We supply ready-made modules to builders of small packing and test machines. They keep asking for a desktop four-axis robot arm that picks up small parts, sets them down elsewhere and fits into their own benches.

1. Volume is 300 a year. Works cost should be at most €900, without the control box.
2. It carries 0.5 kg: smooth-topped parts up to 100 mm across, held by vacuum. Their heights vary by up to 4 mm.
3. It reaches parts lying on the bench 450 mm from its turning axis. It sets them down 200 mm above the bench at 400 mm.
4. The arm swings through at least 240°, and the part turns through at least 240° about an upright axis. The swing, the upper arm and the forearm each move at 90°/s, and the part turns at 300°/s.
5. The part stays level within 1° wherever the arm goes.
6. Beside and behind the arm, nothing that turns may sweep more than 200 mm from the turning axis.
7. It bolts to our customers' benches with four M6 screws, 184 mm by 96 mm apart.
8. It weighs no more than 7 kg, so that one person can fit it.
9. Our separate control box supplies 24 V DC at up to 8 A, the motor drivers, and 70 kPa of vacuum through a 4 mm hose. Its stop button cuts the drives' power. The arm may then sink, but it must not drop the part or damage itself.
10. People will lift the arm by its tool end. It must stand 70 N upward there.
11. It works indoors for eight hours a day at 10 to 35 °C, with light dust and no washing. Joints need no regreasing.
12. Any motor can be changed with hand tools.

**Design reasoning**

**What the arm has to hold up**

1. *Work out the loads first.* The part weighs 4.9 N. I estimate 0.15 kg for wrist and tool, 0.3 kg for the forearm and 0.35 kg for the upper arm with its rods. The hand is the harsher load: 70 N at full stretch, 538 mm from the turning axis, is 38 N m on the base.

**Motors that the arm doesn't have to carry**

2. *All three large motors ride on the turret.* Two face each other across the shoulder. One swings the upper arm. The other turns a 37.5 mm crank, whose rod pulls an equal tail on the forearm. A motor at the elbow would save the rod, but its 0.66 kg at 185 mm adds 1.2 N m to the shoulder.

3. *Both arms are 185 mm between pivots.* The shoulder stands 85 mm ahead of the turning axis and 128 mm up, and the tool hangs 60 mm ahead of the wrist. At bench level this reaches about 500 mm.

**Level without another motor**

4. *Two parallelograms in series hold the wrist level.* A fixed post anchors the first rod, a rocker on the elbow axle passes the angle on, and a second rod holds the wrist. A motor at the wrist would need a driver and could lose the level whenever its power is cut. The levelling pins sit 38 mm from their pivots, so 1 mm of error along the first rod is at least 1.5° at the part. A dowel therefore places the post. The forearm's range ends at 70° below level, where the second rod's lever has shrunk to 38 × sin 157° = 15 mm.

**A turret around a fixed post**

5. *The upright motor turns with the turret, and its shaft is keyed into a post on the base.* An offset motor would need a belt or gear stage. A crossed-roller ring, 35 × 95 × 15, carries the turret around the post. The hand's 38 N m counts as 2 × 38 / 0.066 = 1.2 kN on its 66 mm raceway, against a static rating of 22.3 kN. Two ball bearings would need more height for the same moment.

**Torque, axis by axis**

6. *The motors are 0.45 N m closed-loop steppers with planetary gearheads.* I count half the holding torque as usable in motion.
   - Shoulder: 0.95 kg × 9.81 × 0.184 m + 0.35 kg × 9.81 × 0.092 m = 2.0 N m to hold. Reaching 90°/s in 0.2 s adds 0.3 N m. A 10:1 gearhead leaves 2.2 N m, which is too little. 16:1 leaves 3.3 N m. With a motor at the elbow, the forearm's own torque, 1.4 N m at full stretch, would come back to the shoulder too, and holding alone would take 2.0 + 1.2 + 1.4 = 4.6 N m.
   - Forearm: 1.5 N m when level, plus 0.2 N m to accelerate. 10:1 gives 2.2 N m.
   - Turret: about 0.25 kg m² at full reach, so 2.2 N m reaches 90°/s in about 0.2 s.
   - Tool: a 100 mm square part of 0.5 kg has 0.0008 kg m². Reaching 300°/s in 0.2 s takes 0.02 N m, against the servo's 0.5 N m. The cup is the tighter limit: with a friction of 0.5 it passes on about 11 N × 0.5 × 6 mm = 0.03 N m.

**Arms made of flat plates**

7. *Each arm is two 4 mm plates in 6061-T6, 55 mm deep, joined by four ties.* The hand puts 70 N × 0.185 m = 13 N m into the forearm. If one plate took it all, the stress beside its slots would be 7 MPa. The bearings and the 2 mm gaps between the layers settle the thickness. Cast arms would look smoother, but their tooling doesn't pay at this volume and cost.

**A wrist that spares the servo**

8. *The tool hangs on its own bearing.* A coupling stands on the bearing's inner ring and the spindle hangs from it on a cross pin, so the hanging weight stays off the servo's spline. Side loads still reach it in part. The 17 mm cup holds 16 N at 70 kPa, three times the part's weight. Its stem has 5 mm of sprung travel for uneven parts. The angle behind the servo is 7075-T6, because the hand's load brings its 3 mm foot to about 330 MPa.

**When the power goes**

9. *There are no brakes.* Three would add cost and mass, and the brief lets the arm sink. Rubber-buffered stops stand 2° beyond each end of the three motor-driven arm axes. The vacuum valve is fed from a second 24 V rail, which the stop button doesn't cut, so a stop doesn't vent the cup.

**Leads and air**

10. *No lead or hose passes through the turning axis.* Seven sockets and a hose union sit in the turret's rear panel. One clamp there and one on the base hold the loom, with 0.6 m of slack between them. The servo lead and the hose cross the shoulder close to its axis and run through clips inside both arms.

**Making 300 a year without moulds**

- Arm plates, crank and rods: laser-cut, then drilled and reamed in one set-up, so that pivot distances match.
- Cheeks, floor, cross block, post, rocker and wrist blocks: milled from 6061-T6. The servo angle is 7075-T6.
- Housing, centre post, coupling and spindle: turned aluminium. Hubs: free-cutting steel with broached keyways. Rod pins: 17-4PH bar, aged to H1025. Axles and spacers: stainless 303.
- Shrouds, covers, rear panel and tool bracket: 5052-H32 sheet. Base pan: 2 mm steel, folded, with flanges for the bench screws.
- Bought: drives, servo, bearings, switches, valve, cup, connectors and buffers.

**Stacking the shoulder from one side**

1. Press bearings into rods, rocker and plates, and pins into their levers. Build the wrist.
2. Stand the right cheek with its drive on the turret floor, and key on the upper arm's first plate.
3. Add the levelling post, first forearm plate, rocker with its second bearing, wrist and levelling rods. The second forearm plate follows with the drive rod and crank.
4. Add the second upper plate and the left cheek. Only then tighten that plate, once both shafts have lined it up.
5. Screw the cross block to the post first and then to the cheeks, so that it doesn't pull the post off its dowel.
6. Build the base, bolt on the turret, then fit the upright drive, panel, leads, shrouds and cup.

For a side motor, the arm comes off the bench and the shrouds come off. A straight driver reaches the inner floor screws through a slot in the base, and the shoulder lifts away.

**Check against the brief**

1. Cost: not costed. Plates without moulds, catalogue drives, rods instead of a wrist motor, and no brakes serve it. Before release, quotes for 300 a year have to be added up against the €900.
2. 0.5 kg: met on torque and on the cup's straight pull, with estimated link masses. The cup's grip in fast swings and turns is to be tested. Height variation: met, 5 mm.
3. Reach: met, about 500 mm at bench level and about 250 mm up at 400 mm.
4. Angles: met, 270° each. Speed: torque suffices; to be tested.
5. Level: about 0.4° estimated, but not shown. At the second rod's 15 mm lever, 0.1 mm of error alone makes 0.4°, so the tolerances of both parallelograms have to be summed before release; to be tested.
6. Sweep: met by the turret, 177 mm at the side motors' front corners. The loom's slack is to be tested.
7. Bench screws: met, four 6.6 mm holes for M6, 184 mm by 96 mm apart.
8. Mass: 6.2 kg estimated; to be weighed.
9. Supply: to be tested. Part held after a stop: provided for by the separate rail; to be tested. Sinking: missed on paper. Over the bench, the cup or part often lands before the buffers do: 0.95 × 9.81 × 0.2 = 1.9 J from set-down height, caught in 5 mm of stem travel, is about 370 N, and a hand may be under it. With the upper arm steeper than about 70°, the drive rod can strike the elbow's spacer before the crank meets its lower buffer, and bend. The elbow needs a buffered stop that ends the folding first; the model has none yet. Before release, cutting the drives' power must also short the side motors' windings. The model has no contacts for that yet, and whether they sit in the control box or on the turret has to be settled. Whether shorting brakes the fall enough has to be tested from full height, with the upper arm upright and a part on the cup.
10. Hand load: missed on paper at the forearm's upper stop. There the crank's stop acts 34 mm from the shoulder's axis and puts about 13 N m / 34 mm = 380 N on its gearhead's overhung shaft, 28 mm from the gearhead's face. At 22 mm from the axis it would be 590 N. Before release a gearhead has to be found that is rated for 380 N at that distance; the one in the model isn't chosen for it. One elbow bearing also sees an estimated 380 N, against a static 570 N; an 8 x 12 x 3.5 bearing would take only 274 N. The servo angle has a factor of about 1.5 to yield. One rocker bearing sees an estimated 313 N against a static 386 N. On the levelling pins, 70 N × 92 mm / 15 mm = 430 N bends them to about 230 MPa. Stainless 303 yields at about 240 MPa and would leave hardly any margin, so these pins and the drive rod's, which bear about as much, are age-hardened 17-4PH, which yields at about 1000 MPa.
11. Duty: the ball bearings are shielded and greased for life. Whether the crossed-roller ring lasts without regreasing in light dust is to be tested. The servo's life at eight hours a day has to be asked of its maker, and the motors' heat measured at 35 °C.
12. Motor change: provided for; to be tried on the first arm.

Trade-offs I accept:
- At bench level the arm can't pick closer than about 350 mm, because of the forearm's lower limit.
- Gearhead backlash of about 15 arcmin is 2 mm at full reach, so accurate moves should approach from one side.

Not accepted, but open until point 9 is settled:
- The arm should be parked low before power-off, but a stop in mid-move can't wait for that.
- The elbow has no buffers of its own. Folded too far, by hand or in a fall, the drive rod lands on a spacer.

design.py (build123d, millimetres) builds the pieces and their assembly, and ends with product, the parts list, where each made piece names the folder of its shop programs. Its other words: bodies: what moves as one, the first standing still; joins: how the copies of a body hold; joints: a tree, each at 0 in the pose drawn; stops: copies that meet at the end of a range; loops: pins that close a linkage; couples: gears, screws, belts and cables; springs: their two ends; cables: drawn only; order: each copy with the way it comes from, and how far; show: about six seconds of the product at work; stands: false if it is held, hung or bolted down; mounted: what a wall, door or bench holds; yearly: how many are made in a year; spec: the ratings, loads, sizes and flows of such a product; drives: what moves each axis; tools: tool points with their payload; unit: two parts of one bought reducer or screw. Part 1 of 3:

FILE: design.py
"""Desktop four-axis palletizing arm for 0.5 kg: three geared steppers on the turret, a servo at the wrist."""
import math

from build123d import *


# ---- Skeleton. Angles are measured upward from forward, which is -y.
SHOULDER_Y, SHOULDER_Z = -85, 128
ARM = 185  # between the pivots of upper arm, forearm and all three rods
UPPER_ANGLE, FORE_ANGLE = 47.5, -57.5
J1_RANGE, J4_RANGE, UPPER_RANGE, FORE_RANGE = (-135, 135), (-135, 135), (5, 90), (-70, 10)
CRANK, TAIL_ANGLE = 37.5, 157.5  # crank and forearm tail; the tail's angle to the forearm
LEVEL, LEVEL_FRONT = 38, 87  # levelling pins from their pivots; direction of the forearm's pair
LEVEL_REAR = 150  # direction of the upper arm's pair
TOOL_U = 60  # tool axis ahead of the wrist pivot
STRETCH = 155  # widest angle between the arms
RATIOS = (10, 16, 10)  # gearheads of J1 to J3; the shoulder's has two stages

# ---- Holes and fits
CLEAR = {2: 2.4, 2.5: 2.9, 3: 3.4, 4: 4.5, 5: 5.5, 6: 6.6}
PITCH = {2: 0.4, 2.5: 0.45, 3: 0.5, 4: 0.7, 5: 0.8}
CBORE = {3: (6, 3.4), 4: (8, 4.4)}  # diameter and depth for a cap screw
SINK = 6.8  # countersink for M3
LEAD, FIT, PRESS = 0.3, 0.02, 0.01  # lead-in chamfer; play of a pilot or axle, and grip on a dowel; grip on a ball bearing
DEEP, SHORT_THREAD = {3: 8, 4: 10, 5: 11}, 8  # blind threads
DOWEL, DOWEL_IN, SMALL_DOWEL = 4, 8, 2
DOWEL_SLOT = 0.8  # of two dowels, one stands in a round hole and one in a slot, which is so much longer than wide along their line
SET_L = 6  # M5 set screws

# ---- Base
PAN, PAN_H, PAN_T, PAN_R, PAN_OVER = 166, 20, 2, 2, 200
PAN_BEND, PAN_WALL, PAN_CORNER = 156, 161, 4  # lengths of the bends and of the walls between them
PAN_HOLE = 96
BENCH_X, BENCH_Y = 184, 96
BASE, BASE_T, BASE_CORNER = 144, 6, 5
BASE_BOLTS, BASE_RECESS, BASE_RECESS_H = 124, 74, 1.5
SERVICE_R, SERVICE_W, SERVICE_WAY = (58, 72), 9, -45  # through this slot a straight driver frees the shoulder from the floor, to change a drive
HOUSING_D, HOUSING_H = 105, 15
HOUSING_FLOOR, HOUSING_BORE, HOUSING_SPIGOT = 2, 70, 1
SLEW_BORE, SLEW_D, SLEW_H, SLEW_TRACK, SLEW_INNER, SLEW_OUTER, SLEW_BOLTS = 35, 95, 15, 66, 45, 83, 8  # RU66
RING_D, RING_T, RING_BORE, RING_PILOT = 56, 1, 32, 2.5
POST_D, POST_H, POST_PILOT, POST_PILOT_H, POST_BOLTS, POST_BORE_H, POST_SET = 30, 77, 14, 4, 22, 18, 7.5
POST_RELIEF = 11.5  # the broach runs out here

# ---- Turret
FLOOR_W, FLOOR_T, FRONT_Y, FLOOR_REAR = 80, 9, -114, 60
CHEEK_X, CHEEK_T, CHEEK_W, CHEEK_TOP, CHEEK_CUT = 27, 8, 55, 27, 13
CHEEK_BOLTS, CHEEK_DOWELS = 40, 16  # the rear dowel has the slot
BLOCK_Y, BLOCK_T, BLOCK_Z, BLOCK_H, BLOCK_SCREW_Z = -70, 10, 89, 23, 101
BLOCK_BOLT_Z = (93.5, 103.5)
ANCHOR_W = 16
ANCHOR_HEAD_Z, ANCHOR_FOOT_Y = 103, -56  # above this height the levelling post is twice as thick; its screw in the floor
ANCHOR_DOWEL, ANCHOR_DOWEL_IN, ANCHOR_DOWEL_Y = 3, 7, -48  # it places the post, whose pin closes the first parallelogram and so sets the shelf level
TABLE, TABLE_T, TABLE_CORNER, PILLARS, PILLAR_D, PILLAR_H = 60, 8, 6, 48, 12, 50
SWITCH_L, SWITCH_GAP, J1_SWITCH_Y, J2_SWITCH, J3_SWITCH = 18, 1, 51, (-55, 126), (-50, 109)  # M5 Hall switches, set by their threads
SWITCH_PITCH = 0.5  # the fine thread M5 x 0.5 of a barrel proximity switch to IEC 60947-5-2
MAGNET_D, MAGNET_L, MAGNET_HOLE, J1_MAGNET_R = 2, 3, 2.1, 50  # each sweeps past the face of its switch at the upper end of the joint's range

# ---- End stops
OVERRUN = 2  # degrees from the end of a range to its stop; there the home switch still sees its magnet
STOP_PIN, STOP_IN, BUFFER_D, BUFFER_L, STRETCHED = 6, 6, 10, 6, 0.2  # J1 and J2: dowels that carry rubber sleeves
J1_STOP_R, J1_STOP_L = 60, 26  # a dowel under the floor runs between two buffers on the base plate
LOW_STOP_U, HIGH_STOP_AT, HIGH_STOP_L = 22, 31, 20  # along the upper arm's lower edge, and along its heel
BUMPER_D, BUMPER_H, BUMPER_HOLE, BUMPER_Z, TOE_R, FINGER_R = 8, 2, 4, 94, 5, 7  # J3: the crank's toe and finger meet the two sides of the cross block, far below the shaft, which so bears less
SPUR_L, SPUR_H = 39, 5  # at full stretch a spur on the forearm's tail lands on a tie of the upper arm

# ---- Geared stepper
GEAR_D, GEAR_L, GEAR_SEAMS = 42, 42, (7, 26, 31)
GEAR_PILOT, GEAR_PILOT_H, GEAR_BOLTS = 25, 2, 35
SHAFT, SHAFT_L = 8, 24
SHAFT_KEY, SHAFT_KEY_L, SHAFT_KEY_END, KEYWAY_FLOOR, KEYWAY_TOP = 3, 16, 1, 2.2, 5.4  # parallel key DIN 6885 A 3 x 3 x 16, the size that these gearheads are sold with; its keyways from the axis
MOTOR, MOTOR_CUT, MOTOR_L, ENCODER_L = 42, 4.5, 41.5, 19
PLUG_W, PLUG_H, PLUG_L, LEADS = 21, 8, 28, 9  # connector block, and the spacing of its two cables
PLUG_BACK = (4, 0, 0)  # the block from the motor's end, J1 to J3
ROTOR_D, CAP_L = 22, 9
HUB_D, HUB_L = 25, 10
HUB_PILOT, HUB_PILOT_H, HUB_BOLTS, HUB_TURN, HUB_THREAD = 13, 3.5, 19, 45, 7
HUB_COLLAR, CRANK_R = 17, 13  # the shoulder bearing's abutment on the crank hub; the crank's boss

# ---- Arms: u runs along a link from its pivot, v toward its cover
PLATE_T, UPPER_X, FORE_X = 4, 21, 15  # thickness; inner faces from the middle plane
EDGE_LOW, EDGE_HIGH = -4, 51
SLOT_W, SLOT_L, SLOT_V = 24, 60, 22.5
UPPER_SLOTS, FORE_SLOTS = (59, 137), (55.5, 129.5)
UPPER_EYES, FORE_EYES, EYE_V, EYE_D = (16, 95, 173), (24, 91, 158), 38, 3
UPPER_HEAD, UPPER_HEAD_R, UPPER_CORNER, HEEL_U, HEEL_BOSS = (184, 10), 29, 186, 1, 14
FORE_HEAD, FORE_HEAD_R, FORE_CORNER, NOSE_U, NOSE_BOSS = (0, 12), 31, 2, 172, 13.5
CORNER_R, NOSE_R, BLEND_R, LUG_R = 5, 12, 10, 8
TIE_W, TIE_T, TIE_PITCH = 20, 6, 10
UPPER_TIES = ((61, 0), (139, 0), (40, 47), (150, 47))
FORE_TIES = ((44, -0.5), (127, -0.5), (44, 47), (145, 47))
COVER_T, COVER_R, COVER_LOW, COVER_EAVE, COVER_TOP, COVER_SLOPE = 1, 1, 44, 52.5, 57, 8
COVER_END, COVER_SCREW, COVER_NOTCH, COVER_CORNER = 15, 15, 6.4, 2.5  # ends and screws from the middles of the top ties
COVER_HOLE, COVER_HOLE_IN = 4.5, 13
ROD_W, ROD_EYE = 9, 10
LINK_T, LINK_X, LINK_R, ROCKER_R = 6, -5.7, 9, 9.5  # rocker and wrist link: thickness, +x face, ends
BIG, SMALL, TOOL = (8, 16, 5, 18, 1.1), (4, 13, 5, 15, 1), (7, 11, 3, 12.2, 0.6)  # F688ZZ, F624ZZ, MF117ZZ: bore, outside, width, flange, its thickness
IDLE, ROCK = (15, 21, 4, 23, 0.8), (8, 14, 4, 15.6, 0.8)  # F6702ZZ at the shoulder and MF148ZZ in the rocker
ROCKER_BOSS, ROCKER_BOSS_H, ROCKER_FLOAT = 17, 13, 0.2  # its bearings stand either side of the rods; the spacer holds one flange off the boss
FLANGE_SEAT, WASHER_T = 18.4, 0.8
PIN_HEAD, PIN_HEAD_H, PIN_SEAT = 7.5, 1.2, 8  # rod pins, and the pocket for a head in the levelling post
PIN_SHANK = 5  # pressed into the lever, so that the journal passes through untouched
PIN_L, PIN_THREAD, PIN_CHAMFER, PIN_NUT = 9, 3.9, 0.5, 2  # what stands out of the lever; the thread begins just inside the bearing
ACCESS_D, ACCESS_ANGLE = 6.5, 45  # with the upper arm at this angle, the top screw of each gearhead comes out through its plate
AXLE_SEAT_H, SHIM_T = 2, 1
CLIP_L, CLIP_W, CLIP_H, CLIP_WALL, CLIP_X = 8, 10, 6.4, 1, (-2, 4.3, 4.3, 4.3)  # on the four lower ties
AXLE, AXLE_SHORT, SPACER_D, SPACER_BORE, AXLE_HEAD = 8, 0.4, 10, 8.1, 11.8

# ---- Wrist: u forward and z up from the wrist pivot
SHELF_U, SHELF_END, SHELF_W, SHELF_TOP, SHELF_T = 7, 47, 28, -3, 6
FOOT_END, FOOT_SCREWS, REBATE_END, CUTTER_R = 29, (15, 21), 32, 3
FOOT_DOWELS, FOOT_DOWEL, FOOT_DOWEL_IN = (10, 26), 3, 6  # they set the shelf level and carry its moment; the front one has the slot
ANGLE_U, ANGLE_T, ANGLE_SCREW_U, ANGLE_SCREW_Z, SCREW_GAP = 23, 3, 33.5, (5.5, 11.5), 10
FRAME_U, FRAME_L, FRAME_W, FRAME_TOP, FRAME_WALL, FRAME_FLOOR, FRAME_LEDGE, FRAME_CUT = 43, 49, 19, 19.5, 4, 2.5, 3, 7
SERVO_L, SERVO_W, SERVO_AXIS, SERVO_EARS, SERVO_HOLES, SERVO_EAR_T = 32, 16, 8.5, 44, (38, 8), 2
SERVO_Z = (14.5, 25.5, 41, 44)  # gear cover, middle case, end cap
SERVO_SLANT, SERVO_RIB, SERVO_RIB_T = 3, 4, 1.2  # the gear cover's rear corner, and the ribs on its ears
SPLINE, SPLINE_TEETH, SPLINE_DEPTH, SPLINE_Z = 5, 25, 0.25, (9, 12.5)  # 25T servo spline
HORN_D, HORN_T, HORN_Z, HORN_HUB, HORN_BOLTS, HORN_PILOT_H = 16, 2, 7.5, 7.6, 12, 0.8
COUPLING_D, COUPLING_T = 9, 2.5
SPINDLE_NECK, DISC_D, DISC_T, DISC_Z = 8, 22, 3, -12
SPINDLE_END, SPINDLE_STEP, SPINDLE_TOP, DISC_PIN = 6, 0.3, 5, 8
CROSS_PIN, CROSS_PIN_L, CROSS_PIN_Z = 2, 10, 2.5  # spring pin ISO 8752
BRACKET_T, BRACKET_R, BRACKET_L, BRACKET_W, BRACKET_H = 2, 2, 27, 22, 27.5
STEM, STEM_TOP, STEM_HEAD, STEM_END, STEM_TRAVEL, CUP_D, CUP_H = 8, 11, -13, -18.5, 5, 17, 18.5  # from the bracket's underside
SPRING_D, SPRING_WIRE, SPRING_COILS = 8, 0.6, 5

# ---- Shrouds
SHEET_T, SHEET_R = 1.5, 3
SHROUD_X, SHROUD_CUT, SHROUD_LOW, SHROUD_SILL, SHROUD_EAVE, SHROUD_TOP = 80, 20, 38, 100, 146, 166
SHROUD_STEP, SHROUD_LIP, SHROUD_CORNER, SHROUD_NOTCH_R = -49, 38, 6, 10
SHROUD_SCREW_Z = (71.5, 93.5)
REAR_FLANGE, REAR_SCREW_X, REAR_SCREW_Z, PANEL_SCREW_X, PANEL_X, RELIEF = 20, 67, (56, 132), 25, 74, 0.5
SOCKET_X, SOCKET_Z, SOCKET, UNION, KEY, KEY_AT = (-45, -15, 15, 45), (143, 115), 16, 12, 12, (47, -22)
CLINCH_HOLE = 4.2
LOOM_D, CLAMP_W, CLAMP_T, CLAMP_GAP, CLAMP_BEND, CLAMP_REACH, CLAMP_END = 16, 12, 1.4, 0.2, 1, 16, 22  # P-clips for the control box's loom
STUD, STUD_L, PANEL_STUD, PAN_STUD = 5, 12, (-16, 68), (0, 92.5)  # their studs
BOARD_AT, BOARD_HOLES = (14, 116), (60, 40)
BOARD, BOARD_T, BOARD_HOLE, STANDOFF = (70, 50), 1.6, 3.2, 10
PLUG_PITCH, PLUG_DEPTH = 2.5, 5  # JST XH for loom, servo and valve, each with a pin count of its own
SWITCH_PLUG_PITCH = 2  # JST PH for the teach key and the home switches, so that none of them swaps with a load
BOARD_PLUGS = {"loom": (-9.75, 25), "key": (12, 25), "servo": (-35, 6), "valve": (-35, -7), "J1": (14, -25), "J2": (0, -25), "J3": (-14, -25)}
VALVE_AT, VALVE_HOLES = (-82, 68), 44
VALVE, VALVE_L, VALVE_PORTS, VALVE_THREAD = 15, 52, (-10, 4), 8

# ---- What follows from these
BIG_SEAT, SMALL_SEAT, TOOL_SEAT, IDLE_SEAT, ROCK_SEAT = (size[1] - PRESS for size in (BIG, SMALL, TOOL, IDLE, ROCK))
PIN_JOURNAL = SMALL[0] - FIT / 2  # g6 in the rod's bearing
BASE_Z = PAN_H + BASE_T
SLEW_Z = BASE_Z + HOUSING_FLOOR
FLOOR_Z = SLEW_Z + SLEW_H + RING_T
FLOOR_TOP = FLOOR_Z + FLOOR_T
POST_Z = BASE_Z - BASE_RECESS_H
TABLE_Z = FLOOR_TOP + PILLAR_H
CHEEK_OUT, CHEEK_MID = CHEEK_X + CHEEK_T, CHEEK_X + CHEEK_T / 2
UPPER_OUT, FORE_OUT = UPPER_X + PLATE_T, FORE_X + PLATE_T
DRIVE_ROD_X = FORE_X - WASHER_T  # +x faces
CRANK_X = DRIVE_ROD_X - PLATE_T - WASHER_T
LEVEL_ROD_X = LINK_X + WASHER_T + PLATE_T
LINK_BACK = LINK_X - LINK_T
ROCKER_FLANGE_X = LINK_X + ROCKER_BOSS_H + ROCKER_FLOAT
SHORT_SPACER, LONG_SPACER = FORE_X + LINK_BACK - ROCK[4], FORE_X - ROCKER_FLANGE_X - ROCK[4]
ROCKER_SPACER = 2 * FORE_X - SHORT_SPACER - LONG_SPACER - 2 * ROCK[2]
JOURNAL_Z = UPPER_X - IDLE[4] - CRANK_X  # on the crank hub
JOURNAL_END = JOURNAL_Z + IDLE[2] + LEAD
WRIST_SHORT_SPACER, WRIST_LONG_SPACER = FORE_X + LINK_BACK, FORE_X - LINK_X
WRIST_HEAD_X = FORE_X + BIG[2] + SHIM_T
ELBOW_AXLE, WRIST_AXLE = UPPER_X + AXLE_SEAT_H + UPPER_OUT - AXLE_SHORT, 2 * WRIST_HEAD_X - AXLE_SHORT  # short, so that the screws clamp the stacks
BRACKET_Z = DISC_Z - BRACKET_H
SPINDLE_SHOULDER = SHELF_TOP + FRAME_FLOOR + TOOL[4] - TOOL[2] - DISC_Z
COUPLING_Z, FOOT_Z = SHELF_TOP + FRAME_FLOOR + TOOL[4], SHELF_TOP - SHELF_T / 2
REAR_Y = FLOOR_REAR + 2 * SHEET_T
CLAMP_H = 2 * CLAMP_T + CLAMP_GAP


def polar(length, angle, start=(0, 0)):
    return start[0] + length * math.cos(math.radians(angle)), start[1] + length * math.sin(math.radians(angle))


def reach(start, length, angle):
    """The (y, z) that lies a length from start."""
    return polar(length, 180 - angle, start)


def circle_of(diameter, count, first=0):
    return [polar(diameter / 2, first + 360 * k / count) for k in range(count)]


def grid(a, b):
    return [(i * a / 2, j * b / 2) for i in (-1, 1) for j in (-1, 1)]


SHOULDER = (SHOULDER_Y, SHOULDER_Z)
ELBOW = reach(SHOULDER, ARM, UPPER_ANGLE)
WRIST = reach(ELBOW, ARM, FORE_ANGLE)
CRANK_ANGLE = FORE_ANGLE + TAIL_ANGLE
CRANK_PIN, TAIL_PIN = (reach(p, CRANK, CRANK_ANGLE) for p in (SHOULDER, ELBOW))
ANCHOR_PIN, REAR_PIN = (reach(p, LEVEL, LEVEL_REAR) for p in (SHOULDER, ELBOW))
TOP_PIN, WRIST_PIN = (reach(p, LEVEL, LEVEL_FRONT) for p in (ELBOW, WRIST))
ANCHOR_Y = BLOCK_Y + BLOCK_T + ANCHOR_W / 2
ANCHOR_MID, CRANK_MID, BLOCK_MID = LINK_BACK - LINK_T / 2, CRANK_X - PLATE_T / 2, BLOCK_Y + BLOCK_T / 2


def turned(point, angle):
    return tuple(Vector(*point).rotate(Axis.Z, angle))[:2]


def on_link(point, angle):
    """The (u, v) of a point (y, z) on a link that stands at this angle on the shoulder."""
    return turned((SHOULDER_Y - point[0], point[1] - SHOULDER_Z), -angle)


def on_turret(point, angle):
    """The (y, z) of a point (u, v) of that link."""
    u, v = turned(point, angle)
    return SHOULDER_Y - u, SHOULDER_Z + v


def overrun(limits):
    return limits[0] - OVERRUN, limits[1] + OVERRUN


J1_MAGNET, J2_MAGNET, J3_MAGNET = polar(J1_MAGNET_R, 90 + J1_RANGE[1]), on_link(J2_SWITCH, UPPER_RANGE[1]), on_link(J3_SWITCH, FORE_RANGE[1] + TAIL_ANGLE)
ACCESS = polar(GEAR_BOLTS / 2, 90 - ACCESS_ANGLE)
J1_STOPS, UPPER_STOPS, FORE_STOPS = overrun(J1_RANGE), overrun(UPPER_RANGE), overrun(FORE_RANGE)
J1_STOP_GAP = 2 * math.degrees(math.asin((STOP_PIN + BUFFER_D) / 4 / J1_STOP_R))  # from the dowel to the buffer that it touches
FLOOR_STOP, BASE_STOPS = (0, -J1_STOP_R), [polar(J1_STOP_R, a + s * J1_STOP_GAP - 90) for a, s in zip(J1_STOPS, (-1, 1))]
HEEL_WAY = math.degrees(math.atan2(EDGE_HIGH, HEEL_U) + math.acos(HEEL_BOSS / math.hypot(HEEL_U, EDGE_HIGH)))  # the way that the heel's edge faces
LOW_STOP = on_turret((LOW_STOP_U, EDGE_LOW - BUFFER_D / 2), UPPER_STOPS[0])
HIGH_STOP = on_turret(polar(HIGH_STOP_AT, HEEL_WAY - 90, polar(HEEL_BOSS + BUFFER_D / 2, HEEL_WAY)), UPPER_STOPS[1])
TOE = on_link((BLOCK_Y - BUMPER_H - TOE_R, BUMPER_Z), FORE_STOPS[0] + TAIL_ANGLE)
FINGER = on_link((BLOCK_Y + BLOCK_T + BUMPER_H + FINGER_R, BUMPER_Z), FORE_STOPS[1] + TAIL_ANGLE)


def tangents(a, ra, b, rb):
    """Corners of the band that joins two circles, anticlockwise."""
    way = math.degrees(math.atan2(b[1] - a[1], b[0] - a[0]))
    lean = math.degrees(math.acos((ra - rb) / math.dist(a, b)))
    return [polar(ra, way - lean, a), polar(rb, way - lean, b), polar(rb, way + lean, b), polar(ra, way + lean, a)]


def near(shapes, *points):
    return [min(shapes, key=lambda s: (s.center() - Vector(*p)).length) for p in points]


def inner_line(line, t):
    """The line that runs t to the left of a polyline."""
    ways = [(Vector(*b) - Vector(*a)).normalized() for a, b in zip(line, line[1:])]
    left = [Vector(-w.Y, w.X) for w in ways]
    return [tuple(Vector(*p) + (m + n) * (t / (1 + m.dot(n))))[:2] for p, m, n in zip(line, left[:1] + left, left + left[-1:])]


def folded(line, t, r):
    """Section of a bent sheet that lies to the left of the line, with inside radius r."""
    inner = inner_line(line, t)
    with BuildSketch() as section:
        with BuildLine():
            Polyline(*line, *inner[::-1], close=True)
        make_face()
        for a, b, c, twin in zip(line, line[1:], line[2:], inner[1:]):
            turns_left = (b[0] - a[0]) * (c[1] - b[1]) > (b[1] - a[1]) * (c[0] - b[0])
            fillet(near(section.vertices(), twin if turns_left else b), r)
            fillet(near(section.vertices(), b if turns_left else twin), r + t)
    return section.sketch


def drilled(d, depth, point=140):
    """A blind hole with its drill point, down from z = 0."""
    with BuildPart() as hole:
        with BuildSketch(Plane.XZ):
            Polygon((0, 0), (0, -depth - d / 2 * math.tan(math.radians(90 - point / 2))), (d / 2, -depth), (d / 2, 0), align=None)
        revolve(axis=Axis.Z)
    return hole.part


def tapped(d, depth=None):
    """A blind thread with the core hole that runs on below it."""
    depth = depth or DEEP[d]
    with BuildPart() as hole:
        add(drilled(d - PITCH[d], depth + 2.5 * PITCH[d]))
        Cylinder(d / 2, depth, align=HANG)
    return hole.part


def seat(d, depth):
    """A reamed bore with its lead-in, down from z = 0."""
    with BuildPart() as bore:
        Cylinder(d / 2, depth, align=HANG)
        Cone(d / 2, d / 2 + LEAD, LEAD, align=HANG)
    return bore.part


def dowel_slot(d, depth):
    """It lies along x and holds its dowel by the flanks only; down from z = 0, with a lead-in."""
    with BuildPart() as slot:
        with BuildSketch():
            SlotCenterToCenter(DOWEL_SLOT, d + FIT)
        extrude(amount=-depth)
        with BuildSketch():
            SlotCenterToCenter(DOWEL_SLOT, d + FIT + 2 * LEAD)
        extrude(amount=-LEAD, taper=45)
    return slot.part


def keyed_bore(length):
    """The bore and keyway for a gearhead's shaft, down from z = 0; the key lies toward +x."""
    with BuildPart() as bore:
        add(seat(SHAFT, length))
        Box(KEYWAY_TOP, SHAFT_KEY, length, align=(Align.MIN, Align.CENTER, Align.MAX))
    return bore.part


def facing(at, way):
    return Location(Plane(at, z_dir=way))


STAND, HANG = (Align.CENTER, Align.CENTER, Align.MIN), (Align.CENTER, Align.CENTER, Align.MAX)
UP, DOWN = (0, 0, 1), (0, 0, -1)

# ================================================================ Base
PAN_LINE = [(PAN_OVER / 2, PAN_T), (PAN / 2, PAN_T), (PAN / 2, PAN_H), (-PAN / 2, PAN_H), (-PAN / 2, PAN_T), (-PAN_OVER / 2, PAN_T)]


def service_slot():
    with BuildSketch() as slot:
        SlotCenterPoint(polar(sum(SERVICE_R) / 2, SERVICE_WAY), polar(SERVICE_R[1], SERVICE_WAY), SERVICE_W)
    return slot.sketch


def make_base_pan():
    with BuildPart() as pan:
        for plane in (Plane.XZ, Plane.YZ):
            extrude(plane * folded(PAN_LINE, PAN_T, PAN_R), amount=PAN_BEND / 2, both=True)
        with Locations((0, 0, PAN_H / 2)), PolarLocations((PAN - PAN_T) / 2, 4):
            Box(PAN_T, PAN_WALL, PAN_H - 2 * (PAN_R + PAN_T + RELIEF))  # the walls close the corners
        fillet([e for e in pan.edges().filter_by(Axis.Z) if max(abs(e.center().X), abs(e.center().Y)) > PAN_OVER / 2 - 0.1], PAN_CORNER)
        Cylinder(PAN_HOLE / 2, PAN_H, align=STAND, mode=Mode.SUBTRACT)
        extrude(service_slot(), amount=PAN_H, mode=Mode.SUBTRACT)
        for places, d in ((grid(BASE_BOLTS, BASE_BOLTS), CLEAR[5]), (grid(BENCH_X, BENCH_Y), CLEAR[6]), ([PAN_STUD], STUD)):
            with Locations(*places):
                Hole(d / 2)
    return pan.part


def base_outline():
    with BuildSketch() as outline:
        RectangleRounded(BASE, BASE, BASE_CORNER)
        add(service_slot(), mode=Mode.SUBTRACT)
    return outline.sketch


def make_base_plate():
    with BuildPart() as plate:
        extrude(base_outline(), amount=BASE_T)
        with Locations(*[(*p, BASE_T) for p in BASE_STOPS]):
            add(seat(STOP_PIN - FIT, BASE_T), mode=Mode.SUBTRACT)
        with Locations((0, 0, BASE_T)):
            add(seat(BASE_RECESS, BASE_RECESS_H), mode=Mode.SUBTRACT)
        with Locations((0, 0, BASE_T - BASE_RECESS_H)):
            add(seat(POST_PILOT, BASE_T), mode=Mode.SUBTRACT)
        for places, d in ((grid(BASE_BOLTS, BASE_BOLTS), 5), (circle_of(SLEW_OUTER, SLEW_BOLTS), 4), (circle_of(POST_BOLTS, 4), CLEAR[4])):
            with Locations(*places):
                Hole(d / 2)
    return plate.part


def make_bearing_housing():
    with BuildPart() as housing:
        Cylinder(HOUSING_D / 2, HOUSING_H, align=STAND)
        Cylinder((BASE_RECESS - FIT) / 2, HOUSING_SPIGOT, align=HANG)
        chamfer(housing.edges().group_by(Axis.Z)[0] + housing.edges().group_by(Axis.Z)[-1], LEAD)
        with Locations((0, 0, HOUSING_H)):
            add(seat(SLEW_D, HOUSING_H - HOUSING_FLOOR), mode=Mode.SUBTRACT)
        Hole(HOUSING_BORE / 2)
        with Locations(*circle_of(SLEW_OUTER, SLEW_BOLTS)):
            Hole(CLEAR[4] / 2)
        with Locations((*J1_MAGNET, HOUSING_H)):
            add(drilled(MAGNET_HOLE, MAGNET_L, 118), mode=Mode.SUBTRACT)
    return housing.part


def make_slewing_ring(outer):
    track, roller, mid = SLEW_TRACK / 2, 4.2, SLEW_H / 2
    rim, gap = (SLEW_D / 2, 0.25) if outer else (SLEW_BORE / 2, -0.25)
    with BuildPart() as ring:
        with BuildSketch(Plane.XZ):  # the crossed rollers are one ridge on the inner ring
            Polygon((rim, 0), (rim, SLEW_H), (track + gap, SLEW_H), (track + gap, mid + roller), (track + roller + gap, mid), (track + gap, mid - roller), (track + gap, 0), align=None)
        revolve(axis=Axis.Z)
        chamfer([e for e in ring.edges().filter_by(GeomType.CIRCLE) if abs(e.radius - rim) < 0.01], 0.6)
        with Locations((0, 0, SLEW_H)), Locations(*circle_of(SLEW_OUTER if outer else SLEW_INNER, SLEW_BOLTS)):
            if outer:
                CounterBoreHole(CLEAR[4] / 2, CBORE[4][0] / 2, CBORE[4][1])
            else:
                Hole(4 / 2)
    return ring.part


def make_spigot_ring():
    with BuildPart() as ring:
        with Locations((0, 0, -RING_PILOT)):
            Cylinder((SLEW_BORE - FIT) / 2, RING_T + 2 * RING_PILOT, align=STAND)
        chamfer(ring.edges().filter_by(GeomType.CIRCLE), LEAD)
        Cylinder(RING_D / 2, RING_T, align=STAND)
        Hole(RING_BORE / 2)
        with Locations(*circle_of(SLEW_INNER, SLEW_BOLTS)):
            Hole(CLEAR[4] / 2)
    return ring.part


def set_screw_places(r, z):
    """Two set screws square to each other; the first bears on the key."""
    return [((r, 0, z), (1, 0, 0)), ((0, r, z), (0, 1, 0))]


def make_centre_post():
    with BuildPart() as post:
        Cylinder(POST_D / 2, POST_H, align=STAND)
        Cylinder((POST_PILOT - FIT) / 2, POST_PILOT_H, align=HANG)
        chamfer([e for e in post.edges().filter_by(GeomType.CIRCLE) if e.radius > POST_PILOT or e.center().Z < -1], LEAD)
        with Locations(facing((0, 0, -POST_PILOT_H), DOWN)):
            add(drilled(POST_RELIEF, POST_PILOT_H + POST_H - POST_BORE_H), mode=Mode.SUBTRACT)
        with Locations((0, 0, POST_H)):
            add(keyed_bore(POST_BORE_H), mode=Mode.SUBTRACT)
        with Locations(*[facing(*p) for p in set_screw_places(POST_D / 2, POST_H - POST_SET)]):
            Cylinder(5 / 2, POST_D / 2, align=HANG, mode=Mode.SUBTRACT)
        with Locations(*[facing((*p, 0), DOWN) for p in circle_of(POST_BOLTS, 4)]):
            add(tapped(4), mode=Mode.SUBTRACT)
    return post.part


# ================================================================ Turret
CHEEK_SCREWS = [(x, SHOULDER_Y + y) for x, y in grid(2 * CHEEK_MID, CHEEK_BOLTS)]
CHEEK_PINS = [(x, SHOULDER_Y + y) for x, y in grid(2 * CHEEK_MID, CHEEK_DOWELS)]
FLOOR_SCREWS, ANCHOR_FOOT, ANCHOR_HEEL = CHEEK_SCREWS + grid(PILLARS, PILLARS), (ANCHOR_MID, ANCHOR_FOOT_Y), (ANCHOR_MID, ANCHOR_DOWEL_Y)


def make_turret_floor():
    with BuildPart() as floor:
        with Locations((0, (FRONT_Y + FLOOR_REAR) / 2)):
            Box(FLOOR_W, FLOOR_REAR - FRONT_Y, FLOOR_T, align=STAND)
        with Locations(facing((0, 0, 0), DOWN)):
            add(seat(SLEW_BORE, FLOOR_T), mode=Mode.SUBTRACT)
        with Locations(*[facing((*p, 0), DOWN) for p in CHEEK_PINS]):
            add(seat(DOWEL - FIT, FLOOR_T), mode=Mode.SUBTRACT)
        with Locations(facing((*ANCHOR_HEEL, 0), DOWN)):
            add(seat(ANCHOR_DOWEL - FIT, FLOOR_T), mode=Mode.SUBTRACT)
        with Locations(facing((*FLOOR_STOP, 0), DOWN)):
            add(seat(STOP_PIN - FIT, FLOOR_T), mode=Mode.SUBTRACT)
        for places, d in ((FLOOR_SCREWS, 4), ([ANCHOR_FOOT], 3)):
            with Locations(*[facing((*p, 0), DOWN) for p in places]):
                CounterBoreHole(CLEAR[d] / 2, CBORE[d][0] / 2, CBORE[d][1])
        with Locations(*circle_of(SLEW_INNER, SLEW_BOLTS)):
            Hole(CLEAR[4] / 2)
        with Locations((0, J1_SWITCH_Y)):
            Hole(5 / 2)
        with Locations(*[facing((s * PANEL_SCREW_X, FLOOR_REAR, FLOOR_T / 2), (0, 1, 0)) for s in (-1, 1)]):
            add(tapped(3), mode=Mode.SUBTRACT)
    return floor.part


def cheek_outline():
    with BuildSketch() as outline:
        with Locations((0, FLOOR_TOP - SHOULDER_Z)):
            Rectangle(CHEEK_W, SHOULDER_Z - FLOOR_TOP + CHEEK_TOP, align=(Align.CENTER, Align.MIN))
        chamfer(outline.vertices().group_by(Axis.Y)[-1], CHEEK_CUT)
        fillet([v for v in outline.vertices() if v.Y > 0], CORNER_R)
    return outline.sketch


def cheek_stop(hand):
    return hand * (SHOULDER_Y - LOW_STOP[0]), LOW_STOP[1] - SHOULDER_Z


def make_cheek(hand):
    """About the shoulder axis, inner face up; the front edge lies toward hand * x."""
    foot, mid = FLOOR_TOP - SHOULDER_Z, CHEEK_T / 2
    with BuildPart() as cheek:
        extrude(cheek_outline(), amount=CHEEK_T)
        with Locations(facing((0, 0, 0), DOWN)):
            add(seat(GEAR_PILOT, CHEEK_T), mode=Mode.SUBTRACT)
        with Locations((0, 0, CHEEK_T)), Locations(*circle_of(GEAR_BOLTS, 4)):
            CounterBoreHole(CLEAR[3] / 2, CBORE[3][0] / 2, CBORE[3][1])
        with Locations((*cheek_stop(hand), CHEEK_T)):
            Cylinder((STOP_PIN - 0.2) / 2, STOP_IN + 0.5, align=HANG, mode=Mode.SUBTRACT)
            add(seat(STOP_PIN - FIT, STOP_IN), mode=Mode.SUBTRACT)
        with Locations(*[(hand * (SHOULDER_Y - BLOCK_MID), z - SHOULDER_Z) for z in BLOCK_BOLT_Z]):
            Hole(CLEAR[4] / 2)
        with Locations(*[facing((s * CHEEK_BOLTS / 2, foot, mid), (0, -1, 0)) for s in (-1, 1)]):
            add(tapped(4), mode=Mode.SUBTRACT)
        with Locations(facing((hand * CHEEK_DOWELS / 2, foot, mid), (0, -1, 0))):
            add(drilled(DOWEL - 0.2, DOWEL_IN + 1.6), mode=Mode.SUBTRACT)
            add(seat(DOWEL, DOWEL_IN + 1), mode=Mode.SUBTRACT)
        with Locations(Pos(-hand * CHEEK_DOWELS / 2, foot, mid) * Rot(90, 0, 0)):
            add(dowel_slot(DOWEL, DOWEL_IN), mode=Mode.SUBTRACT)
        with Locations(*[facing((hand * CHEEK_W / 2, z - SHOULDER_Z, mid), (hand, 0, 0)) for z in SHROUD_SCREW_Z]):
            add(tapped(3), mode=Mode.SUBTRACT)
    return cheek.part


def make_left_cheek():
    return make_cheek(1)


def make_right_cheek():
    return make_cheek(-1)


def make_cross_block():
    with BuildPart() as block:
        Box(2 * CHEEK_X, BLOCK_T, BLOCK_H, align=STAND)
        with Locations(facing((ANCHOR_MID, -BLOCK_T / 2, BLOCK_SCREW_Z - BLOCK_Z), (0, -1, 0))):
            CounterBoreHole(CLEAR[3] / 2, CBORE[3][0] / 2, CBORE[3][1])
        with Locations(*[facing((s * CHEEK_X, 0, z - BLOCK_Z), (s, 0, 0)) for s in (-1, 1) for z in BLOCK_BOLT_Z]):
            add(tapped(4, SHORT_THREAD), mode=Mode.SUBTRACT)
        with Locations(facing((CRANK_MID, 0, BUMPER_Z - BLOCK_Z), (0, -1, 0))):
            Hole(BUMPER_HOLE / 2)
    return block.part


ANCHOR_EYE, ANCHOR_STOP, ANCHOR_SOLE, ANCHOR_SEAT, *ANCHOR_SWITCHES = (
    (ANCHOR_Y - y, z - FLOOR_TOP) for y, z in (ANCHOR_PIN, HIGH_STOP, (ANCHOR_FOOT_Y, FLOOR_TOP), (ANCHOR_DOWEL_Y, FLOOR_TOP), J2_SWITCH, J3_SWITCH))


def anchor_outline():
    with BuildSketch() as outline:
        Rectangle(ANCHOR_W, ANCHOR_EYE[1], align=(Align.CENTER, Align.MIN))
        with Locations((0, ANCHOR_EYE[1])):
            Circle(ANCHOR_W / 2)
    return outline.sketch


def make_levelling_post():
    """Its head, which carries the first rod's pin, two home switches and the upper stop of J2, stands out toward -z."""
    with BuildPart() as post:
        extrude(anchor_outline(), amount=LINK_T, both=True)
        Box(ANCHOR_W, ANCHOR_HEAD_Z - FLOOR_TOP, LINK_T, align=(Align.CENTER, Align.MIN, Align.MAX), mode=Mode.SUBTRACT)
        with Locations(ANCHOR_EYE):
            Cylinder(PIN_SEAT / 2, LINK_T, align=STAND, mode=Mode.SUBTRACT)
            add(seat(PIN_SHANK, LINK_T), mode=Mode.SUBTRACT)
        with Locations((*ANCHOR_STOP, LINK_T)):
            add(seat(STOP_PIN - FIT, 2 * LINK_T), mode=Mode.SUBTRACT)
        with Locations(*ANCHOR_SWITCHES):
            Hole(5 / 2)
        with Locations(facing((ANCHOR_W / 2, BLOCK_SCREW_Z - FLOOR_TOP, LINK_T / 2), (1, 0, 0)), facing((*ANCHOR_SOLE, LINK_T / 2), (0, -1, 0))):
            add(tapped(3), mode=Mode.SUBTRACT)
        with Locations(facing((*ANCHOR_SEAT, LINK_T / 2), (0, -1, 0))):
            add(drilled(ANCHOR_DOWEL - 0.2, ANCHOR_DOWEL_IN + 1.6), mode=Mode.SUBTRACT)
            add(seat(ANCHOR_DOWEL, ANCHOR_DOWEL_IN + 1), mode=Mode.SUBTRACT)
    return post.part


def make_pillar():
    with BuildPart() as pillar:
        Cylinder(PILLAR_D / 2, PILLAR_H, align=STAND)
        chamfer(pillar.edges().filter_by(GeomType.CIRCLE), LEAD)
        with Locations(facing((0, 0, 0), DOWN), (0, 0, PILLAR_H)):
            add(tapped(4), mode=Mode.SUBTRACT)
    return pillar.part


def make_motor_table():
    with BuildPart() as table:
        with BuildSketch():
            RectangleRounded(TABLE, TABLE, TABLE_CORNER)
        extrude(amount=TABLE_T)
        with Locations((0, 0, TABLE_T)):
            add(seat(GEAR_PILOT, TABLE_T), mode=Mode.SUBTRACT)
        with Locations(*[facing((*p, 0), DOWN) for p in circle_of(GEAR_BOLTS, 4, 45)]):
            CounterBoreHole(CLEAR[3] / 2, CBORE[3][0] / 2, CBORE[3][1])
        with Locations(*grid(PILLARS, PILLARS)):
            Hole(CLEAR[4] / 2)
    return table.part


def keyed_hub(journal):
    end = JOURNAL_END if journal else HUB_L
    with BuildPart() as hub:
        Cylinder(HUB_D / 2, HUB_L, align=STAND)
        Cylinder((HUB_PILOT - FIT) / 2, HUB_PILOT_H, align=HANG)
        if journal:
            Cylinder(HUB_COLLAR / 2, JOURNAL_Z, align=STAND)
            Cylinder((IDLE[0] - FIT) / 2, end, align=STAND)
        chamfer([e for e in hub.edges().filter_by(GeomType.CIRCLE) if e.radius > HUB_BOLTS / 2 or not -1 < e.center().Z < end - 1], LEAD)
        with Locations((0, 0, end)):
            add(keyed_bore(end + HUB_PILOT_H), mode=Mode.SUBTRACT)
        with Locations(facing((0, 0, -HUB_PILOT_H), DOWN)):
            add(seat(SHAFT, HUB_PILOT_H), mode=Mode.SUBTRACT)
        with Locations(*[facing((*p, 0), DOWN) for p in circle_of(HUB_BOLTS, 4, HUB_TURN)]):
            add(tapped(3, HUB_THREAD), mode=Mode.SUBTRACT)
        with Locations(*[facing(*p) for p in set_screw_places(HUB_D / 2, HUB_L / 2)]):
            Cylinder(5 / 2, HUB_D / 2, align=HANG, mode=Mode.SUBTRACT)
    return hub.part


def make_hub():
    return keyed_hub(False)


def make_crank_hub():
    """Its round journal carries the bearing of the upper arm's idle plate."""
    return keyed_hub(True)


# ---- The geared stepper: mounting face on z = 0, shaft up, connector block toward +x
MOTOR_Z = -GEAR_L - MOTOR_L
DRIVE_END = MOTOR_Z - ENCODER_L
KEYWAY = Location(Plane((KEYWAY_FLOOR, 0, SHAFT_L - SHAFT_KEY_END - SHAFT_KEY_L / 2), x_dir=UP, z_dir=(1, 0, 0)))


def motor_outline():
    with BuildSketch() as outline:
        Rectangle(MOTOR, MOTOR)
        chamfer(outline.vertices(), MOTOR_CUT)
    return outline.sketch


def make_gearhead():
    with BuildPart() as case:
        Cylinder(GEAR_D / 2, GEAR_L, align=HANG)
        Cylinder((GEAR_PILOT - FIT) / 2, GEAR_PILOT_H, align=STAND)
        chamfer(case.edges().group_by(Axis.Z)[-1], LEAD)
        with BuildSketch(Plane.XZ), Locations(*[(GEAR_D / 2, -z) for z in GEAR_SEAMS]):
            Rectangle(0.8, 0.4)
        revolve(axis=Axis.Z, mode=Mode.SUBTRACT)
        with BuildSketch(Plane.XZ):  # bearing bore, ring gear and the way of the motor's shaft
            Polygon((0, GEAR_PILOT_H), (0, -GEAR_L), (6, -GEAR_L), (6, -31), (15, -31), (15, -14), (11, -14), (11, 0), (4.1, 0), (4.1, GEAR_PILOT_H), align=None)
        revolve(axis=Axis.Z, mode=Mode.SUBTRACT)
        with Locations(*circle_of(GEAR_BOLTS, 4, 45)):
            Hole(3 / 2, 8)
    return case.part


def make_shaft_key():
    with BuildPart() as key:
        with BuildSketch():
            SlotOverall(SHAFT_KEY_L, SHAFT_KEY)
        extrude(amount=SHAFT_KEY)
        chamfer(key.edges().group_by(Axis.Z)[0] + key.edges().group_by(Axis.Z)[-1], 0.2)
    return key.part


def make_gearhead_output(stages):
    with BuildPart() as output:
        with BuildSketch(Plane.XZ):  # shaft, bearings and carrier
            Polygon((0, SHAFT_L), (0, -19), (13, -19), (13, -14.1), (10.95, -14.1), (10.95, -0.1), ((SHAFT - FIT) / 2, -0.1), ((SHAFT - FIT) / 2, SHAFT_L), align=None)
        revolve(axis=Axis.Z)
        chamfer(output.edges().group_by(Axis.Z)[-1], LEAD)
        with Locations((0, 0, -19)), PolarLocations(9, 3):  # three planets a stage, without their teeth
            Cylinder(5.8, 11, align=HANG)
        if stages == 2:
            with Locations((0, 0, -24.5)):  # the first stage's carrier parts the two rows
                Cylinder(15, 2, mode=Mode.SUBTRACT)
                Cylinder(13, 2)
                Cylinder(3.2, 2, mode=Mode.SUBTRACT)
        with BuildSketch(KEYWAY):
            SlotOverall(SHAFT_KEY_L, SHAFT_KEY - FIT)  # P9: it grips the key
        extrude(amount=SHAFT_KEY, mode=Mode.SUBTRACT)
        with Locations((0, 0, SHAFT_L)):
            Hole(3 / 2, 8)
    return output.part


def make_stator():
    stack = MOTOR_L - 2 * CAP_L
    with BuildPart() as stator:
        extrude(Plane.XY.offset(MOTOR_Z) * motor_outline(), amount=MOTOR_L)
        with Locations((0, 0, MOTOR_Z + MOTOR_L / 2)):
            Cylinder(ROTOR_D / 2 + 0.15, stack + 2, mode=Mode.SUBTRACT)
            Cylinder(8, MOTOR_L - 4, mode=Mode.SUBTRACT)
            Cylinder(3, MOTOR_L, mode=Mode.SUBTRACT)
            with PolarLocations(14, 8, 22.5):  # slots between the eight wound poles
                Box(8, 2.5, stack, mode=Mode.SUBTRACT)
    return stator.part


def make_rotor():
    mid = MOTOR_Z + MOTOR_L / 2
    with BuildPart() as rotor:
        with Locations((0, 0, -20)):
            Cylinder(3, 10, align=HANG)  # sun
            Cylinder(2.5, -MOTOR_Z - 12, align=HANG)
        with Locations((0, 0, mid - 5.5), (0, 0, mid + 5.5)):
            Cylinder(ROTOR_D / 2, 10)  # the two pole cups
        with Locations((0, 0, mid)):
            Cylinder(ROTOR_D / 2 - 1, 1)  # magnet
        with Locations(*[(0, 0, mid + s * (MOTOR_L / 2 - 4.6)) for s in (-1, 1)]):
            Cylinder(7.95, 5)  # 625 bearings
        with Locations((0, 0, MOTOR_Z - 7)):
            Cylinder(12, 1)  # code disc
    return rotor.part


def make_encoder(back):
    with BuildPart() as cap:
        extrude(Plane.XY.offset(DRIVE_END) * motor_outline(), amount=ENCODER_L)
        chamfer(cap.edges().group_by(Axis.Z)[-1], 0.2)
        with Locations((MOTOR / 2, 0, DRIVE_END + back)):
            Box(PLUG_H, PLUG_W, PLUG_L, align=(Align.MIN, Align.CENTER, Align.MIN))
        fillet(cap.edges().filter_by(Axis.Z).group_by(Axis.X)[-1], 1.5)
        with Locations((0, 0, MOTOR_Z)):
            Cylinder(17, ENCODER_L - 3, align=HANG, mode=Mode.SUBTRACT)
    return cap.part


# ================================================================ Arms
def tie_screws(ties):
    return [(u + s * TIE_PITCH / 2, v) for u, v in ties for s in (-1, 1)]


def cover_screws(ties):
    return [(ties[2][0] + COVER_SCREW, ties[2][1]), (ties[3][0] - COVER_SCREW, ties[3][1])]

def upper_outline():
    with BuildSketch() as outline:
        heel = (HEEL_U, EDGE_HIGH)
        Polygon((0, EDGE_LOW), (UPPER_CORNER, EDGE_LOW), (UPPER_CORNER, EDGE_HIGH), heel, tangents((0, 0), HEEL_BOSS, heel, 0)[3], align=None)
        Circle(HEEL_BOSS)
        with Locations(UPPER_HEAD):
            Circle(UPPER_HEAD_R)
        fillet(near(outline.vertices(), heel), NOSE_R)
        fillet(near(outline.vertices(), (UPPER_CORNER, EDGE_HIGH), (UPPER_HEAD[0] - UPPER_HEAD_R, EDGE_LOW)), CORNER_R)
        fillet(near(outline.vertices(), (HEEL_BOSS, EDGE_LOW)), BLEND_R)
        with Locations(*[(u, SLOT_V) for u in UPPER_SLOTS]):
            SlotOverall(SLOT_L, SLOT_W, mode=Mode.SUBTRACT)
    return outline.sketch


TAIL = polar(CRANK, TAIL_ANGLE)
SPUR = [turned(p, 180 - STRETCH - OVERRUN) for p in ((-SPUR_L, TIE_T / 2 + SPUR_H), (-SPUR_L, TIE_T / 2), (0, TIE_T / 2))]


def fore_outline(tail):
    with BuildSketch() as outline:
        nose = (NOSE_U, EDGE_HIGH)
        Polygon((FORE_CORNER, EDGE_LOW), (ARM, EDGE_LOW), tangents((ARM, 0), NOSE_BOSS, nose, 0)[0], nose, (FORE_CORNER, EDGE_HIGH), align=None)
        with Locations((ARM, 0)):
            Circle(NOSE_BOSS)
        with Locations(FORE_HEAD):
            Circle(FORE_HEAD_R)
        if tail:
            Polygon(*tangents(FORE_HEAD, FORE_HEAD_R, TAIL, LUG_R), align=None)
            with Locations(TAIL):
                Circle(LUG_R)
            Polygon(TAIL, *SPUR, align=None)
        fillet(near(outline.vertices(), nose), NOSE_R)
        fillet(near(outline.vertices(), (FORE_CORNER, EDGE_HIGH), (FORE_HEAD_R, EDGE_LOW)), CORNER_R)
        fillet(near(outline.vertices(), (ARM - NOSE_BOSS, EDGE_LOW)), BLEND_R)
        with Locations(*[(u, SLOT_V) for u in FORE_SLOTS]):
            SlotOverall(SLOT_L, SLOT_W, mode=Mode.SUBTRACT)
    return outline.sketch


def arm_plate(outline, ties, eyes):
    with BuildPart() as plate:
        extrude(outline, amount=PLATE_T)
        for places, d in ((tie_screws(ties), CLEAR[3]), (cover_screws(ties), 3), ([(u, EYE_V) for u in eyes], EYE_D)):
            with Locations(*places):
                Hole(d / 2)
    return plate.part


def make_upper_drive_plate():
    """Inner face on z = 0."""
    with BuildPart() as plate:
        add(arm_plate(upper_outline(), UPPER_TIES, UPPER_EYES))
        for at, cutter in (((0, 0), seat(HUB_PILOT, PLATE_T)), ((ARM, 0), seat(AXLE, AXLE_SEAT_H)), (J2_MAGNET, drilled(MAGNET_HOLE, MAGNET_L))):
            with Locations(facing((*at, 0), DOWN)):
                add(cutter, mode=Mode.SUBTRACT)
        for places, d in ((circle_of(HUB_BOLTS, 4), CLEAR[3]), ([(ARM, 0)], CLEAR[4]), ([ACCESS], ACCESS_D)):
            with Locations(*places):
                Hole(d / 2)
    return plate.part


def make_upper_idle_plate():
    """Inner face up."""
    with BuildPart() as plate:
        add(arm_plate(upper_outline(), UPPER_TIES, UPPER_EYES))
        for u, d in ((0, IDLE_SEAT), (ARM, AXLE)):
            with Locations((u, 0, PLATE_T)):
                add(seat(d, PLATE_T), mode=Mode.SUBTRACT)
        with Locations(ACCESS):
            Hole(ACCESS_D / 2)
    return plate.part


def sunk_seat(depth):
    """A bearing's seat under the pocket for its flange, down from z = 0."""
    with BuildPart() as bore:
        Cylinder(FLANGE_SEAT / 2, depth, align=HANG)
        with Locations((0, 0, -depth)):
            add(seat(BIG_SEAT, LINK_T))
    return bore.part


def make_forearm_plate():
    """Inner face on z = 0."""
    with BuildPart() as plate:
        add(arm_plate(fore_outline(False), FORE_TIES, FORE_EYES))
        with Locations(facing((0, 0, 0), DOWN), facing((ARM, 0, 0), DOWN)):
            add(sunk_seat(BIG[4]), mode=Mode.SUBTRACT)
    return plate.part


def make_forearm_tail_plate():
    """Inner face up."""
    with BuildPart() as plate:
        add(arm_plate(fore_outline(True), FORE_TIES, FORE_EYES))
        with Locations((0, 0, PLATE_T), (ARM, 0, PLATE_T)):
            add(sunk_seat(BIG[4]), mode=Mode.SUBTRACT)
        with Locations(facing((*TAIL, 0), DOWN)):
            add(seat(PIN_SHANK, PLATE_T), mode=Mode.SUBTRACT)
    return plate.part


def make_tie(length):
    with BuildPart() as tie:
        Box(TIE_W, TIE_T, length)
        with Locations(*[facing((x, 0, z), (0, 0, z)) for x, z in grid(TIE_PITCH, length)]):
            add(tapped(3), mode=Mode.SUBTRACT)
    return tie.part


def make_upper_tie():
    return make_tie(2 * UPPER_X)


def make_forearm_tie():
    return make_tie(2 * FORE_X)


def rod_outline():
    with BuildSketch() as outline:
        Rectangle(ARM, ROD_W, align=(Align.MIN, Align.CENTER))
        with Locations((0, 0), (ARM, 0)):
            Circle(ROD_EYE)
        fillet([v for v in outline.vertices() if abs(abs(v.Y) - ROD_W / 2) < 0.01], BLEND_R)
    return outline.sketch


def make_rod():
    with BuildPart() as rod:
        extrude(rod_outline(), amount=PLATE_T)
        with Locations(*[facing((u, 0, z), way) for u in (0, ARM) for z, way in ((0, DOWN), (PLATE_T, UP))]):
            add(seat(SMALL_SEAT, PLATE_T), mode=Mode.SUBTRACT)
    return rod.part


def make_rod_pin(grip):
    """It is pressed into a lever that ends at z = 0; a nut clamps the washer and the rod's bearing on its journal."""
    with BuildPart() as pin:
        Cylinder(PIN_JOURNAL / 2, PIN_L, align=STAND)
        chamfer(pin.edges().group_by(Axis.Z)[-1], PIN_CHAMFER)
        Cone((PIN_SHANK + FIT) / 2, PIN_JOURNAL / 2, PIN_CHAMFER, align=HANG)
        with Locations((0, 0, -grip)):
            Cylinder((PIN_SHANK + FIT) / 2, grip - PIN_CHAMFER, align=STAND)
            Cylinder(PIN_HEAD / 2, PIN_HEAD_H, align=HANG)
    return pin.part


def make_drive_pin():
    return make_rod_pin(PLATE_T)


def make_levelling_pin():
    return make_rod_pin(LINK_T)


def crank_outline():
    toe, boss, lug, finger = (TOE, TOE_R), ((0, 0), CRANK_R), ((CRANK, 0), LUG_R), (FINGER, FINGER_R)
    with BuildSketch() as outline:
        for a, b in ((toe, boss), (boss, lug), (lug, finger)):
            Polygon(*tangents(*a, *b), align=None)
        for centre, r in (toe, boss, lug, finger):
            with Locations(centre):
                Circle(r)
        fillet(near(outline.vertices(), (CRANK - 1.5 * LUG_R, LUG_R)), CUTTER_R)
    return outline.sketch


def make_crank():
    with BuildPart() as crank:
        extrude(crank_outline(), amount=PLATE_T)
        with Locations((0, 0, PLATE_T), facing((0, 0, 0), DOWN)):
            add(seat(HUB_PILOT, PLATE_T), mode=Mode.SUBTRACT)
        with Locations(*circle_of(HUB_BOLTS, 4)):
            Hole(CLEAR[3] / 2)
        for at, cutter in (((CRANK, 0), seat(PIN_SHANK, PLATE_T)), (J3_MAGNET, drilled(MAGNET_HOLE, MAGNET_L))):
            with Locations((*at, PLATE_T)):
                add(cutter, mode=Mode.SUBTRACT)
    return crank.part


FRONT_EYE, REAR_EYE = polar(LEVEL, LEVEL_FRONT), polar(LEVEL, LEVEL_REAR)


def rocker_outline():
    with BuildSketch() as outline:
        Polygon((0, 0), FRONT_EYE, REAR_EYE, align=None)
        offset(amount=ROCKER_R)
    return outline.sketch


def wrist_link_outline():
    heel = LINK_R / math.sin(math.radians(LEVEL_FRONT)) + SHELF_TOP / math.tan(math.radians(LEVEL_FRONT))
    with BuildSketch() as outline:
        SlotCenterPoint(polar(LEVEL / 2, LEVEL_FRONT), FRONT_EYE, 2 * LINK_R)
        with Locations((0, SHELF_TOP)):
            Rectangle(FOOT_END, SHELF_T, align=(Align.MIN, Align.MAX))
        Polygon((0, 0), (0, SHELF_TOP), (heel, SHELF_TOP), polar(LINK_R, LEVEL_FRONT - 90), align=None)
        fillet(near(outline.vertices(), (heel, SHELF_TOP)), BLEND_R)  # the foot's root
    return outline.sketch


def make_rocker():
    """It turns on two flanged bearings, one at each end of its boss."""
    with BuildPart() as lever:
        extrude(rocker_outline(), amount=LINK_T)
        Cylinder(ROCKER_BOSS / 2, ROCKER_BOSS_H, align=HANG)
        with Locations((0, 0, LINK_T), facing((0, 0, -ROCKER_BOSS_H), DOWN)):
            add(seat(ROCK_SEAT, ROCKER_BOSS_H), mode=Mode.SUBTRACT)
        with Locations((*FRONT_EYE, LINK_T), (*REAR_EYE, LINK_T)):
            add(seat(PIN_SHANK, LINK_T), mode=Mode.SUBTRACT)
    return lever.part


def make_wrist_link():
    """It is clamped on the wrist axle, which turns in both plates of the forearm."""
    with BuildPart() as lever:
        extrude(wrist_link_outline(), amount=LINK_T)
        with Locations(facing((0, 0, 0), DOWN), (0, 0, LINK_T)):
            add(seat(AXLE, LINK_T), mode=Mode.SUBTRACT)
        with Locations((*FRONT_EYE, LINK_T)):
            add(seat(PIN_SHANK, LINK_T), mode=Mode.SUBTRACT)
        with Locations(*[(u, FOOT_Z, LINK_T) for u in FOOT_DOWELS]):
            add(seat(FOOT_DOWEL - FIT, LINK_T), mode=Mode.SUBTRACT)
        with Locations(*[(u, FOOT_Z) for u in FOOT_SCREWS]):
            Hole(CLEAR[3] / 2)
    return lever.part


def make_axle(length, lower_thread):
    with BuildPart() as axle:
        Cylinder((AXLE - FIT) / 2, length)
        chamfer(axle.edges().filter_by(GeomType.CIRCLE), LEAD)
        with Locations((0, 0, length / 2)):
            add(tapped(5), mode=Mode.SUBTRACT)
        with Locations(facing((0, 0, -length / 2), DOWN)):
            add(tapped(lower_thread), mode=Mode.SUBTRACT)
    return axle.part


def make_elbow_axle():
    return make_axle(ELBOW_AXLE, 4)


def make_wrist_axle():
    return make_axle(WRIST_AXLE, 5)


def make_spacer(length):
    with BuildPart() as spacer:
        Cylinder(SPACER_D / 2, length, align=STAND)
        Hole(SPACER_BORE / 2)
    return spacer.part


def make_short_spacer():
    return make_spacer(SHORT_SPACER)


def make_long_spacer():
    return make_spacer(LONG_SPACER)


def make_rocker_spacer():
    return make_spacer(ROCKER_SPACER)


def make_wrist_short_spacer():
    return make_spacer(WRIST_SHORT_SPACER)


def make_wrist_long_spacer():
    return make_spacer(WRIST_LONG_SPACER)


def cover_line(half):
    side = half + COVER_T
    right = [(side, COVER_LOW), (side, COVER_EAVE), (side - COVER_SLOPE, COVER_TOP)]
    return right + [(-x, v) for x, v in right[::-1]]


def make_cover(half, ties):
    """Along x, its roof up."""
    first, last = ties[2][0] - COVER_END, ties[3][0] + COVER_END
    with BuildPart() as cover:
        extrude(Plane.YZ.offset(first) * folded(cover_line(half), COVER_T, COVER_R), amount=last - first, dir=(1, 0, 0))
        fillet(cover.edges().filter_by(Axis.Y).group_by(Axis.Z)[0], COVER_CORNER)
        with BuildSketch(Plane.XZ):
            with Locations(*[(u, v - COVER_NOTCH / 2) for u, v in tie_screws(ties[2:])]):
                SlotCenterToCenter(COVER_NOTCH, COVER_NOTCH, rotation=90)  # round the heads of the tie screws
            with Locations(*cover_screws(ties)):
                Circle(CLEAR[3] / 2)
        extrude(amount=2 * half, both=True, mode=Mode.SUBTRACT)
        with Locations((first + COVER_HOLE_IN, 0), (last - COVER_HOLE_IN, 0)):
            Hole(COVER_HOLE / 2)
    return cover.part


def make_upper_cover():
    return make_cover(UPPER_OUT, UPPER_TIES)


def make_forearm_cover():
    return make_cover(FORE_OUT, FORE_TIES)


def make_bearing_ring(size, outer):
    """A flanged ball bearing: the flange stands on z = 0, the body hangs below."""
    bore, outside, width, flange, lip = size
    race, ball, mid = (bore + 0.35 * (outside - bore)) / 2 + 0.1 * outer, (outside - bore) / 6, lip - width / 2
    track = [(race, lip), (race, mid + ball), (race + ball, mid), (race, mid - ball), (race, lip - width)]  # the balls are one ridge on the inner ring
    rim = [(outside / 2, lip - width), (outside / 2, 0), (flange / 2, 0), (flange / 2, lip)] if outer else [(bore / 2, lip - width), (bore / 2, lip)]
    with BuildPart() as ring:
        with BuildSketch(Plane.XZ):
            Polygon(*track, *rim, align=None)
        revolve(axis=Axis.Z)
        if outer:  # the shields lie below the faces
            with Locations((0, 0, lip), (0, 0, lip - width)):
                Cylinder(outside / 2 - 0.6, 0.4, mode=Mode.SUBTRACT)
    return ring.part


# ================================================================ Wrist
ANGLE_SCREWS = [(ANGLE_SCREW_U, s * SCREW_GAP / 2) for s in (-1, 1)]
FRAME_SCREWS = [(s * SCREW_GAP / 2, z) for s in (-1, 1) for z in ANGLE_SCREW_Z]  # their heads lie behind the angle, where a straight driver reaches them
SERVO_MID = TOOL_U - SERVO_AXIS + SERVO_L / 2
SERVO_SCREWS = [(SERVO_MID + u, y) for u, y in grid(*SERVO_HOLES)]


def shelf_outline():
    with BuildSketch() as outline:
        Polygon((SHELF_U, LINK_X), (REBATE_END, LINK_X), (REBATE_END, -SHELF_W / 2), (SHELF_END, -SHELF_W / 2), (SHELF_END, SHELF_W / 2), (SHELF_U, SHELF_W / 2), align=None)
        fillet(near(outline.vertices(), (REBATE_END, LINK_X)), CUTTER_R)
    return outline.sketch
